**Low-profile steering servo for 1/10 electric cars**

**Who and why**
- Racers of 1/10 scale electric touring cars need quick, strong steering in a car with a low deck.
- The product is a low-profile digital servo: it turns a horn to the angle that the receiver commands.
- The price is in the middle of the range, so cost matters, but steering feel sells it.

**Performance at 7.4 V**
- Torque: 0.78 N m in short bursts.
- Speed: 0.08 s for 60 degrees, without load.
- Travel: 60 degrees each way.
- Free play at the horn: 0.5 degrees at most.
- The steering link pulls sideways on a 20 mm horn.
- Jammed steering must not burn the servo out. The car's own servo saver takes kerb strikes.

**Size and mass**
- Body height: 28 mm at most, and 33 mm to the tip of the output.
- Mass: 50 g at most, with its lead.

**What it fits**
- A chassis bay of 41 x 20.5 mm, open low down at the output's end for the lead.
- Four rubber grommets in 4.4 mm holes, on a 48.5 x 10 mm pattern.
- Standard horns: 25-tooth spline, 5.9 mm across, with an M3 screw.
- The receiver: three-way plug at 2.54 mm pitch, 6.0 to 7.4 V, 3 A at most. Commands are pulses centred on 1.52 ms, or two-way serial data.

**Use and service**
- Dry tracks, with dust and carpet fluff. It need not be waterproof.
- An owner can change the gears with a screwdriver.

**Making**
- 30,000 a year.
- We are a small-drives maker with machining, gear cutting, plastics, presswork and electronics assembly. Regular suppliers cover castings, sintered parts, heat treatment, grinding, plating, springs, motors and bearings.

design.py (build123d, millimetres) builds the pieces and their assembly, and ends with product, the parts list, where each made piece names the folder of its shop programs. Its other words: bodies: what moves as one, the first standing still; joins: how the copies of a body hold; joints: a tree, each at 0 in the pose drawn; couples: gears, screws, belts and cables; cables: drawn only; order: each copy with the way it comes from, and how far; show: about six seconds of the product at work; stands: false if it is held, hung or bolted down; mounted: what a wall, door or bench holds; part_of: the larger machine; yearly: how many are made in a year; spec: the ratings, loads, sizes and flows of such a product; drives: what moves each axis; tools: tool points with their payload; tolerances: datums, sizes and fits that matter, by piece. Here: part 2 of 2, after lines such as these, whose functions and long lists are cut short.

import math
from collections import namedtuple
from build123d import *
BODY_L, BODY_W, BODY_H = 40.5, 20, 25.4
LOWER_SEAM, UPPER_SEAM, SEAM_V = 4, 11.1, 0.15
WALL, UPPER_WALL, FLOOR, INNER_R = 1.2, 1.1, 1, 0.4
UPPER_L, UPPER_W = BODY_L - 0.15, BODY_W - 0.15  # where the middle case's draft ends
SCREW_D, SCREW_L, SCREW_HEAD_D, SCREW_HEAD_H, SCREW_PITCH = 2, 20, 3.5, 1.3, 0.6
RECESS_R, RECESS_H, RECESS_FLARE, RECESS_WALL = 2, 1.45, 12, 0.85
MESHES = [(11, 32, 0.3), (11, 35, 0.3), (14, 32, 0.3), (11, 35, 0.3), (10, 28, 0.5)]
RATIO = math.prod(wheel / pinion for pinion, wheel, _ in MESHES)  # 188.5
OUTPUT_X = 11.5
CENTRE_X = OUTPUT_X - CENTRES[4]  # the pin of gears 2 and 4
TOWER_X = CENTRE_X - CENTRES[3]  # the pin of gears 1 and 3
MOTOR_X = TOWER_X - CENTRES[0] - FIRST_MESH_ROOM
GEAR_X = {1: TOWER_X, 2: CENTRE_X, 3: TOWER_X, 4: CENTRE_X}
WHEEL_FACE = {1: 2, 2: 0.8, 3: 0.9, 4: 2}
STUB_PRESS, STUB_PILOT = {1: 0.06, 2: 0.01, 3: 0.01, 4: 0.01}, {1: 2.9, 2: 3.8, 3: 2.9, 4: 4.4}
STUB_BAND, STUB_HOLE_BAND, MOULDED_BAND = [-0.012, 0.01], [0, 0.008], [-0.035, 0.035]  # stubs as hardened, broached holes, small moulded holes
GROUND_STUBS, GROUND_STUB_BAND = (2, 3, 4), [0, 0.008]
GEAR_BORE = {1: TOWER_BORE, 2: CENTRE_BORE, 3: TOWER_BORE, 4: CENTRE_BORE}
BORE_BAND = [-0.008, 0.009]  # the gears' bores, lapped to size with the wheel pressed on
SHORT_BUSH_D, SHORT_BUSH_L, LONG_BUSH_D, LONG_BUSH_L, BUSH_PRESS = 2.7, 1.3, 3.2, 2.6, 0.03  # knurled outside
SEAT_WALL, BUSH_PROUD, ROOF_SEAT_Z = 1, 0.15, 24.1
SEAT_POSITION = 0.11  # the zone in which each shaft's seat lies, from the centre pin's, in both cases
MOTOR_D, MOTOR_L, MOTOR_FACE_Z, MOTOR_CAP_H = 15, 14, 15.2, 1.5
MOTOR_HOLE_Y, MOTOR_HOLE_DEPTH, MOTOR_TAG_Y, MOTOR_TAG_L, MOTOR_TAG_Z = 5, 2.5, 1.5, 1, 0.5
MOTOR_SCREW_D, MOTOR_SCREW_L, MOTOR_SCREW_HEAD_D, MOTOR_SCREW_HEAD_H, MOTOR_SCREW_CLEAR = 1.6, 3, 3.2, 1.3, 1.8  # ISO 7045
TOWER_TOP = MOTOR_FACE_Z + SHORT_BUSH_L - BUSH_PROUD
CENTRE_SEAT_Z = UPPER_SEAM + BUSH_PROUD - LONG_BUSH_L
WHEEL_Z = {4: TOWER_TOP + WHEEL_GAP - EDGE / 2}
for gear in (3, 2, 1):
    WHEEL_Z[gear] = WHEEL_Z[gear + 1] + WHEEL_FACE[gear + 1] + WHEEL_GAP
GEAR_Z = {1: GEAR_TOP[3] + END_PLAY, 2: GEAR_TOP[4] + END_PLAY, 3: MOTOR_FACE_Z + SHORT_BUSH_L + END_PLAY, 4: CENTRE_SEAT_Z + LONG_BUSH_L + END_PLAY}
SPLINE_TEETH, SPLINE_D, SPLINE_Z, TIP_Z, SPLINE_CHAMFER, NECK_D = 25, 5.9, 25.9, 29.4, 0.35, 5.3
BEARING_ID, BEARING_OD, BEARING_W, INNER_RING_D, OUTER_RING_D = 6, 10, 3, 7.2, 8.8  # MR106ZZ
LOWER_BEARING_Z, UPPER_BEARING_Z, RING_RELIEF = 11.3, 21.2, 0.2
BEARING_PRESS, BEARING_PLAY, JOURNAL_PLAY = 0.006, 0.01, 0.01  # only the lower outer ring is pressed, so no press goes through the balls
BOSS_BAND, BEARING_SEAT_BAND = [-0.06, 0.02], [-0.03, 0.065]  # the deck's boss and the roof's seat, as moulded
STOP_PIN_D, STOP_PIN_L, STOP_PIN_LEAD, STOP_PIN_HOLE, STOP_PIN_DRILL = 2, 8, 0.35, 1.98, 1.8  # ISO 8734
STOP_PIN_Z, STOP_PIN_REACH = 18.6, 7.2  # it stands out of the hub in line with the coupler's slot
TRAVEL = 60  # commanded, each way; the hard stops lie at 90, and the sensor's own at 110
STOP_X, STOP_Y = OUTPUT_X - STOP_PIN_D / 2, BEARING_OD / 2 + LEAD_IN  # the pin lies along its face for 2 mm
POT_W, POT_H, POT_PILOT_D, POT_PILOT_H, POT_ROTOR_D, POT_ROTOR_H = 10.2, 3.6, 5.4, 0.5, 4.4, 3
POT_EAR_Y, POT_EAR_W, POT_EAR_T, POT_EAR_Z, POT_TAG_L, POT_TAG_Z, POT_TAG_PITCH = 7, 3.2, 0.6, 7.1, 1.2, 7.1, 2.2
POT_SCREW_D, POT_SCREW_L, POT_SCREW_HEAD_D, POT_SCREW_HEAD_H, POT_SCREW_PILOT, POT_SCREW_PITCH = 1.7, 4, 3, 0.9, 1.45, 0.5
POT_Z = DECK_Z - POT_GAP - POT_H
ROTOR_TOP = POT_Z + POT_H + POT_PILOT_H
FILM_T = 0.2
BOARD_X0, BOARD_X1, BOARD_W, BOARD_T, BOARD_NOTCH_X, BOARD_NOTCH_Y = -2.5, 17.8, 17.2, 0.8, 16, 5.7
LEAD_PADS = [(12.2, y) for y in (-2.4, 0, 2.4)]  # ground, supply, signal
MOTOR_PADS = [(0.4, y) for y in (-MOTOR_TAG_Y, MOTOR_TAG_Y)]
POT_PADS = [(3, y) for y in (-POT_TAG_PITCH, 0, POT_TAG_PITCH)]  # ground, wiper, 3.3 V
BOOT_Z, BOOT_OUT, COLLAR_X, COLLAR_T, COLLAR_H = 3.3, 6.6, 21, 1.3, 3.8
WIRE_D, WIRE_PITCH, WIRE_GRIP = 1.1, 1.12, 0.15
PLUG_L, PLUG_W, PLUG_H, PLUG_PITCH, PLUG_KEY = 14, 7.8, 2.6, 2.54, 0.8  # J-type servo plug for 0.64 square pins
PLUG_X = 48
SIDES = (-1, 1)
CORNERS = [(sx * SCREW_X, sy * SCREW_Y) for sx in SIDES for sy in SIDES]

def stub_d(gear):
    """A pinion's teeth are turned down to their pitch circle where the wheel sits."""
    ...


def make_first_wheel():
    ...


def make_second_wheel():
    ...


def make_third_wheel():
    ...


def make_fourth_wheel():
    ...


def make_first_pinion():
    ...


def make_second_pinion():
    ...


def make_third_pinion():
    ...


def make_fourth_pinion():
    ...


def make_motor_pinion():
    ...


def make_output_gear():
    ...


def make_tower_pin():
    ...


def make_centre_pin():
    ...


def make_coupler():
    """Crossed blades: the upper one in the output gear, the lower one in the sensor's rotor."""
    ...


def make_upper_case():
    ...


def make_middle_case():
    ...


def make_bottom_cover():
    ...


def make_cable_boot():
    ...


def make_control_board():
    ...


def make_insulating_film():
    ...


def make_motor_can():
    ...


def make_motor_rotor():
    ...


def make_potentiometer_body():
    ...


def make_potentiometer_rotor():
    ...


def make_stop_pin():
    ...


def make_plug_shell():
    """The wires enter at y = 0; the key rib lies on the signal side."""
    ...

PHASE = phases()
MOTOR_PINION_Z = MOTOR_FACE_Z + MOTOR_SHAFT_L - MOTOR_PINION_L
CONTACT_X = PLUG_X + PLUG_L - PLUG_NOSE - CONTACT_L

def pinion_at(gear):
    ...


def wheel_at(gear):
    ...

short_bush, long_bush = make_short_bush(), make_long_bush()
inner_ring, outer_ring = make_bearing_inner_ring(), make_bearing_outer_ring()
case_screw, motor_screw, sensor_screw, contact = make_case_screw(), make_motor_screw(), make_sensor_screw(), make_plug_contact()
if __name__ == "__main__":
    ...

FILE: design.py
    assembly = Compound(children=[
        Location() * make_middle_case(),  # Middle case-1
        Location() * make_upper_case(),  # Upper case-1
        Location() * make_bottom_cover(),  # Bottom cover-1
        *[Location((x, y, RECESS_H), (180, 0, 0)) * case_screw for x, y in CORNERS],  # Case screw
        Location((MOTOR_X, 0, MOTOR_FACE_Z)) * make_motor_can(),  # Motor can-1
        Location((MOTOR_X, 0, MOTOR_FACE_Z)) * make_motor_rotor(),  # Motor rotor-1
        *[Location((MOTOR_X, side * MOTOR_HOLE_Y, TOWER_TOP)) * motor_screw for side in SIDES],  # Motor screw
        Location((MOTOR_X, 0, MOTOR_PINION_Z), (0, 0, PHASE[0])) * make_motor_pinion(),  # Motor pinion-1
        wheel_at(1) * make_first_wheel(),  # First wheel-1
        pinion_at(1) * make_first_pinion(),  # First pinion-1
        wheel_at(2) * make_second_wheel(),  # Second wheel-1
        pinion_at(2) * make_second_pinion(),  # Second pinion-1
        wheel_at(3) * make_third_wheel(),  # Third wheel-1
        pinion_at(3) * make_third_pinion(),  # Third pinion-1
        wheel_at(4) * make_fourth_wheel(),  # Fourth wheel-1
        pinion_at(4) * make_fourth_pinion(),  # Fourth pinion-1
        Location((OUTPUT_X, 0, 0)) * make_output_gear(),  # Output gear-1
        Location((OUTPUT_X + STOP_PIN_REACH - STOP_PIN_L, 0, STOP_PIN_Z), (0, 90, 0)) * make_stop_pin(),  # Stop pin-1
        Location((TOWER_X, 0, MOTOR_FACE_Z)) * make_tower_pin(),  # Tower pin-1
        Location((CENTRE_X, 0, CENTRE_SEAT_Z)) * make_centre_pin(),  # Centre pin-1
        *[Location((TOWER_X, 0, z)) * short_bush for z in (MOTOR_FACE_Z, ROOF_SEAT_Z - SHORT_BUSH_L)],  # Short bush
        *[Location((CENTRE_X, 0, z)) * long_bush for z in (CENTRE_SEAT_Z, ROOF_SEAT_Z - LONG_BUSH_L)],  # Long bush
        *[Location((OUTPUT_X, 0, z)) * inner_ring for z in (LOWER_BEARING_Z, UPPER_BEARING_Z)],  # Bearing inner ring
        *[Location((OUTPUT_X, 0, z)) * outer_ring for z in (LOWER_BEARING_Z, UPPER_BEARING_Z)],  # Bearing outer ring
        Location((OUTPUT_X, 0, 0)) * make_coupler(),  # Coupler-1
        Location((OUTPUT_X, 0, POT_Z)) * make_potentiometer_body(),  # Potentiometer body-1
        Location((OUTPUT_X, 0, ROTOR_TOP)) * make_potentiometer_rotor(),  # Potentiometer rotor-1
        *[Location((OUTPUT_X, side * POT_EAR_Y, POT_EAR_Z - POT_EAR_T), (180, 0, 0)) * sensor_screw for side in SIDES],  # Sensor screw
        Location((OUTPUT_X, 0, POT_Z - FILM_T)) * make_insulating_film(),  # Insulating film-1
        Location((0, 0, LOWER_SEAM)) * make_control_board(),  # Control board-1
        Location() * make_cable_boot(),  # Cable boot-1
        Location((PLUG_X, 0, PLUG_H / 2), (0, 0, -90)) * make_plug_shell(),  # Plug shell-1
        *[Location((CONTACT_X, k * PLUG_PITCH, PLUG_H / 2), (0, 0, -90)) * contact for k in (-1, 0, 1)],  # Plug contact
    ])


def lead_wire(k, finish, sag=0):
    """Wire k of the lead, -1 the ground: from its pad through the boot and down to the plug."""
    lie = k * WIRE_PITCH
    return {"d": WIRE_D, "finish": finish, "through": [
        ["case", [*LEAD_PADS[k + 1], LOWER_SEAM - WIRE_D / 2], [1, 0, 0]],
        ["case", [BOARD_X1, lie, BOOT_Z], [1, 0, 0]],
        ["case", [BODY_L / 2 + BOOT_OUT - 1, lie, BOOT_Z], [1, 0, 0]],
        ["case", [32, lie, 2.6 - sag], [1, 0, -0.25]],
        ["case", [39, lie, 1.3 - 0.8 * sag], [1, 0, -0.05]],
        ["case", [PLUG_X, k * PLUG_PITCH, PLUG_H / 2], [1, 0, 0]],
        ["case", [CONTACT_X, k * PLUG_PITCH, PLUG_H / 2], [1, 0, 0]]]}


def motor_wire(pad, finish):
    return {"d": 0.7, "finish": finish, "through": [
        ["case", [MOTOR_X + MOTOR_D / 2 + MOTOR_TAG_L, pad[1], MOTOR_FACE_Z - MOTOR_L + MOTOR_TAG_Z], [1, 0, 0]],
        ["case", [*pad, LOWER_SEAM], [0.4, 0, 1]]]}


def sensor_wire(pad, finish):
    """Its loop lets the board swing out of the bay with the wires on."""
    return {"d": 0.5, "finish": finish, "through": [
        ["case", [OUTPUT_X - POT_W / 2 - POT_TAG_L, pad[1], POT_TAG_Z], [-1, 0, 0]],
        ["case", [-0.9, pad[1], 7.3], [-1, 0, 0]],
        ["case", [-1.9, pad[1], 6.5], [0, 0, -1]],
        ["case", [-0.9, pad[1], 5.7], [1, 0, 0]],
        ["case", [1.8, pad[1], 5.7], [1, 0, 0]],
        ["case", [*pad, LOWER_SEAM + BOARD_T], [0.3, 0, -1]]]}


def put(*copies, way, travel):
    return {"put": list(copies), "from": way, "travel": travel}


def compound_gear(name):
    """The wheel is pressed down to the shoulder, and a lap passed through the bore then gives the pin its full play again."""
    return {"group": f"{name.lower()} gear", "steps": [{"put": [f"{name} pinion-1"]}, put(f"{name} wheel-1", way=ABOVE, travel=4)]}


def gear_post(pin, bush):
    return {"group": f"{pin.lower()} post", "steps": [{"put": [f"{bush} bush-1"]}, put(f"{pin} pin-1", way=ABOVE, travel=4)]}


def case_tolerances(tower_z, centre_z, output_z, output_d, output_band):
    """The seats of the three shafts, from the seam, the centre pin's seat and the output's."""
    seats = [(CENTRE_X, centre_z, LONG_BUSH_D, MOULDED_BAND), (OUTPUT_X, output_z, output_d, output_band), (TOWER_X, tower_z, SHORT_BUSH_D, MOULDED_BAND)]
    return {"datums": [[0, (UPPER_WALL - UPPER_W) / 2, UPPER_SEAM], *([x, dia / 2, z] for x, z, dia, _ in seats[:2])],
            "features": [{"at": [x, 0, z], "d": dia, "size": band, "position": SEAT_POSITION} for x, z, dia, band in seats]}


def stub_tolerances(gear):
    """The fit of a wheel on its pinion's stub teeth, and of the pinion on its pin."""
    name, z = GEAR_NAMES[gear], WHEEL_FACE[gear] / 2
    at, band = [0, 0, WHEEL_Z[gear] - GEAR_Z[gear] + z], GROUND_STUB_BAND if gear in GROUND_STUBS else STUB_BAND
    return {f"{name} pinion": {"features": [{"at": at, "d": stub_d(gear), "size": band}, {"at": at, "d": GEAR_BORE[gear], "size": BORE_BAND}]},
            f"{name} wheel": {"features": [{"at": [0, 0, z], "d": stub_d(gear) - STUB_PRESS[gear], "size": MOULDED_BAND if gear == 1 else STUB_HOLE_BAND}]}}


ABOVE, BELOW = [0, 0, 1], [0, 0, -1]
GEAR_NAMES = {1: "First", 2: "Second", 3: "Third", 4: "Fourth"}
SHAFTS = ["rotor", "gear 1", "gear 2", "gear 3", "gear 4", "output"]
PINIONS = ["Motor pinion-1", *(f"{name} pinion-1" for name in GEAR_NAMES.values())]
WHEELS = [*(f"{name} wheel-1" for name in GEAR_NAMES.values()), "Output gear-1"]
CASE = {"material": "PA6-GF30", "finish": "#232428 plastic"}
GEAR_STEEL = {"material": "case-hardening steel 16MnCr5", "finish": "steel"}
PIN_STEEL = {"material": "bearing steel 100Cr6", "finish": "ground steel"}
BRASS = {"material": "brass C360", "finish": "brass"}
MOTOR_RPM = 23600
MOTOR = f"coreless DC motor 15 x 14, shaft 1.5, 7.4 V, {MOTOR_RPM} rpm, stall 7.5 mN m at 2.55 A"
BEARING = "miniature ball bearing MR106ZZ, 6 x 10 x 3, shielded and greased"
POT = "servo potentiometer 5k linear, 220 deg, hollow rotor"
PLUG = "J-type servo plug, 3 ways at 2.54, keyed, 3 A"

product = {
    "name": "Low-profile digital steering servo",
    "yearly": 30000,
    "pieces": {
        "Upper case": {"folder": "upper_case", **CASE},
        "Middle case": {"folder": "middle_case", **CASE},
        "Bottom cover": {"folder": "bottom_cover", **CASE},
        "Motor pinion": {"folder": "motor_pinion", **BRASS},
        "First wheel": {"folder": "first_wheel", "material": "acetal (POM)", "finish": "white plastic"},
        "Second wheel": {"folder": "second_wheel", **GEAR_STEEL},
        "Third wheel": {"folder": "third_wheel", **GEAR_STEEL},
        "Fourth wheel": {"folder": "fourth_wheel", **GEAR_STEEL},
        "First pinion": {"folder": "first_pinion", **GEAR_STEEL},
        "Second pinion": {"folder": "second_pinion", **GEAR_STEEL},
        "Third pinion": {"folder": "third_pinion", **GEAR_STEEL},
        "Fourth pinion": {"folder": "fourth_pinion", **GEAR_STEEL},
        "Output gear": {"folder": "output_gear", "material": "aluminium 7075-T6", "finish": "aluminium"},
        "Tower pin": {"folder": "tower_pin", **PIN_STEEL},
        "Centre pin": {"folder": "centre_pin", **PIN_STEEL},
        "Short bush": {"folder": "short_bush", **BRASS},
        "Long bush": {"folder": "long_bush", **BRASS},
        "Coupler": {"folder": "coupler", "material": "acetal (POM)", "finish": "white plastic"},
        "Cable boot": {"folder": "cable_boot", "material": "TPE", "finish": "black rubber"},
        "Insulating film": {"folder": "insulating_film", "material": "PET", "finish": "white plastic"},
        "Control board": {"folder": "control_board", "material": "FR4", "finish": "green"},
        "Motor can": {"bought": MOTOR, "material": "steel, nickel plated", "finish": "nickel", "grams": 13,
                      "threads": [{"male": False, "d": MOTOR_SCREW_D, "pitch": 0.35, "from": [0, side * MOTOR_HOLE_Y, 0],
                                   "to": [0, side * MOTOR_HOLE_Y, -MOTOR_HOLE_DEPTH]} for side in SIDES]},
        "Motor rotor": {"bought": MOTOR, "material": "copper winding on a steel shaft", "finish": "copper", "grams": 2},
        "Potentiometer body": {"bought": POT, "material": "PBT-GF30", "finish": "black plastic", "grams": 1.1},
        "Potentiometer rotor": {"bought": POT, "material": "acetal (POM)", "finish": "grey plastic", "grams": 0.1},
        "Bearing inner ring": {"bought": BEARING, "material": "bearing steel 100Cr6", "finish": "steel", "grams": 0.2},
        "Bearing outer ring": {"bought": BEARING, "material": "bearing steel 100Cr6", "finish": "steel", "grams": 0.4},
        "Stop pin": {"bought": "hardened dowel pin 2 m6 x 8, steel, ISO 8734", "material": "hardened steel, 60 HRC", "finish": "ground steel", "grams": 0.2},
        "Case screw": {"bought": "thread-forming pan head screw 2 x 20 for plastics, cross recess", "material": "steel", "finish": "blackened steel", "grams": 0.5,
                       "threads": [{"male": True, "d": SCREW_D, "pitch": -SCREW_PITCH, "from": [0, 0, 0], "to": [0, 0, -SCREW_L]}]},
        "Motor screw": {"bought": "ISO7045 M1.6x3"},  # set with thread-locking compound
        "Sensor screw": {"bought": "thread-forming pan head screw 1.7 x 4 for plastics, cross recess", "material": "steel", "finish": "zinc steel", "grams": 0.1,
                         "threads": [{"male": True, "d": POT_SCREW_D, "pitch": -POT_SCREW_PITCH, "from": [0, 0, 0], "to": [0, 0, -POT_SCREW_L]}]},
        "Plug shell": {"bought": PLUG, "material": "PA6", "finish": "black plastic", "grams": 0.25},
        "Plug contact": {"bought": PLUG, "material": "brass, gold plated", "finish": "gold", "grams": 0.08},
    },
    "bodies": {
        "case": ["Middle case-1"],
        "output": ["Output gear-1", "Stop pin-1", "Coupler-1", "Potentiometer rotor-1", "Bearing outer ring-1", "Bearing inner ring-2"],
        **{SHAFTS[gear]: [PINIONS[gear], WHEELS[gear - 1]] for gear in GEAR_NAMES},
        "rotor": ["Motor rotor-1", "Motor pinion-1"],
    },
    "joins": [
        ["Motor pinion-1", "Motor rotor-1", "press"],
        *[[WHEELS[gear - 1], PINIONS[gear], "press"] for gear in GEAR_NAMES],
        ["Tower pin-1", "Short bush-1", "press"],
        ["Centre pin-1", "Long bush-1", "press"],
        ["Stop pin-1", "Output gear-1", "press"],
        ["Coupler-1", "Output gear-1", "press"],
        ["Coupler-1", "Potentiometer rotor-1", "press"],
        ["Bearing outer ring-1", "Output gear-1", "press"],
        *[[f"{name}-1", "Middle case-1", "press"] for name in ("Short bush", "Long bush")],
        *[[f"{name}-2", "Upper case-1", "press"] for name in ("Short bush", "Long bush")],
        ["Insulating film-1", "Potentiometer body-1", "glue"],
    ],
    "joints": [
        {"name": "output", "type": "hinge", "on": "case", "moves": "output", "at": [OUTPUT_X, 0, UPPER_BEARING_Z], "axis": ABOVE, "range": [-TRAVEL, TRAVEL]},
        *[{"name": SHAFTS[gear], "type": "hinge", "on": "case", "moves": SHAFTS[gear], "at": [GEAR_X[gear], 0, GEAR_Z[gear]], "axis": ABOVE} for gear in (4, 3, 2, 1)],
        {"name": "rotor", "type": "hinge", "on": "case", "moves": "rotor", "at": [MOTOR_X, 0, MOTOR_FACE_Z], "axis": ABOVE},
    ],
    "couples": [{"follows": SHAFTS[k], "drive": SHAFTS[k + 1], "ratio": -MESHES[k][1] / MESHES[k][0], "between": [PINIONS[k], WHEELS[k]]} for k in (4, 3, 2, 1, 0)],
    # At 7.4 V: 7.5 mN m x 188.5 x 0.70 (greased teeth and pins) x 0.95 (lead and bridge) = 0.94 N m at stall, and 0.84 with the winding 30 K warmer.
    # 23600 rpm / 188.5 = 125 rpm = 0.08 s for 60 degrees without load.
    "drives": [{"joint": "output", "by": ["Motor can-1", "Motor rotor-1"], "rated": 0.78, "peak": 0.94, "speed": round(6 * MOTOR_RPM / RATIO, -1), "brake": False}],
    "tools": [{"on": "Output gear-1", "at": [OUTPUT_X, 0, TIP_Z], "payload_kg": 4}],
    # Supply rail: 6.0 to 7.4 V (4.0 to 8.4 V allowed), 2.6 A peak, from the receiver by the red and black lead wires to J1; it feeds the H-bridge and U1.
    # Logic rail: 3.3 V, 15 mA, from regulator U1; it feeds microcontroller U2 and the potentiometer.
    # Motor: H-bridge Q1 to Q4 (5 A or more each), two wires from pads M1; shunts R10 and R11 give U2 its current in each direction.
    # Potentiometer: three wires from pads RV1, the wiper to an analogue input of U2.
    # Command: the white lead wire, pulses or the two-way serial bus, through R7 and clamp D1 to U2.
    # The position loop and the overload protection are firmware, loaded at TP1; it is not part of this design
    # There is no brake and no stop button: without supply the drive has no torque.
    "cables": [
        lead_wire(-1, "black plastic", sag=0.9), lead_wire(0, "#d8232a plastic"), lead_wire(1, "white plastic"),
        motor_wire(MOTOR_PADS[0], "black plastic"), motor_wire(MOTOR_PADS[1], "red plastic"),
        sensor_wire(POT_PADS[0], "green plastic"), sensor_wire(POT_PADS[1], "yellow plastic"), sensor_wire(POT_PADS[2], "red plastic"),
    ],
    "order": [
        {"put": ["Middle case-1"]},
        gear_post("Centre", "Long"), put("@centre post", way=ABOVE, travel=12),
        {"group": "motor", "steps": [{"put": ["Motor can-1", "Motor rotor-1"]}, put("Motor pinion-1", way=ABOVE, travel=5)]},
        put("@motor", way=BELOW, travel=24),
        put("Motor screw-1", "Motor screw-2", way=ABOVE, travel=10),
        gear_post("Tower", "Short"), put("@tower post", way=ABOVE, travel=10),  # the motor's face is the floor of its seat
        put("Potentiometer body-1", "Potentiometer rotor-1", way=BELOW, travel=10),
        put("Sensor screw-1", "Sensor screw-2", way=BELOW, travel=10),
        put("Insulating film-1", way=BELOW, travel=6),
        put("Coupler-1", way=ABOVE, travel=16),
        {"group": "output gear", "steps": [
            {"put": ["Output gear-1"]},
            put("Stop pin-1", way=[1, 0, 0], travel=10),
            put("Bearing inner ring-1", "Bearing outer ring-1", way=BELOW, travel=5)]},
        put("@output gear", way=ABOVE, travel=14),
        compound_gear("Fourth"), put("@fourth gear", way=ABOVE, travel=18),
        compound_gear("Third"), put("@third gear", way=ABOVE, travel=14),
        compound_gear("Second"), put("@second gear", way=ABOVE, travel=12),
        compound_gear("First"), put("@first gear", way=ABOVE, travel=10),
        put("Bearing inner ring-2", "Bearing outer ring-2", way=ABOVE, travel=10),
        {"group": "upper case", "steps": [
            {"put": ["Upper case-1"]},
            put("Short bush-2", "Long bush-2", way=BELOW, travel=15)]},
        put("@upper case", way=ABOVE, travel=20),
        put("Control board-1", way=BELOW, travel=8),
        put("Cable boot-1", way=BELOW, travel=6),
        put("Bottom cover-1", way=BELOW, travel=8),
        put(*[f"Case screw-{k}" for k in (1, 2, 3, 4)], way=BELOW, travel=22),
        put("Plug shell-1", *[f"Plug contact-{k}" for k in (1, 2, 3)], way=ABOVE, travel=10),
    ],
    "show": [{"move": {"output": angle}, "seconds": seconds} for angle, seconds in ((TRAVEL, 1), (-TRAVEL, 1.6), (25, 0.8), (-25, 0.6), (TRAVEL, 1), (0, 1))],
    "tolerances": {
        "Middle case": case_tolerances(MOTOR_FACE_Z + SHORT_BUSH_L / 2, CENTRE_SEAT_Z + LONG_BUSH_L / 2, LOWER_BEARING_Z + BEARING_W / 2, BEARING_ID - BEARING_PLAY, BOSS_BAND),
        "Upper case": case_tolerances(ROOF_SEAT_Z - SHORT_BUSH_L / 2, ROOF_SEAT_Z - LONG_BUSH_L / 2, UPPER_BEARING_Z + BEARING_W / 2, BEARING_OD + BEARING_PLAY, BEARING_SEAT_BAND),
        **{piece: sizes for gear in GEAR_NAMES for piece, sizes in stub_tolerances(gear).items()},
    },
    "stands": False, "mounted": ["Upper case-1"], "part_of": "1/10 scale electric car",
    "spec": {"grams": 43, "size": [None, None, TIP_Z], "volts": 7.4, "loads": [
        {"joint": "output", "newton_metres": 0.78},
        {"on": "Output gear-1", "newtons": 39, "way": [0, 1, 0], "at": [OUTPUT_X, 0, TIP_Z]},  # the steering link
        {"on": "Upper case-1", "newtons": 155, "way": [-1, 0, 0], "at": [STOP_X, (STOP_Y + STOP_PIN_REACH) / 2, STOP_PIN_Z]}]},  # stalled on a hard stop
}
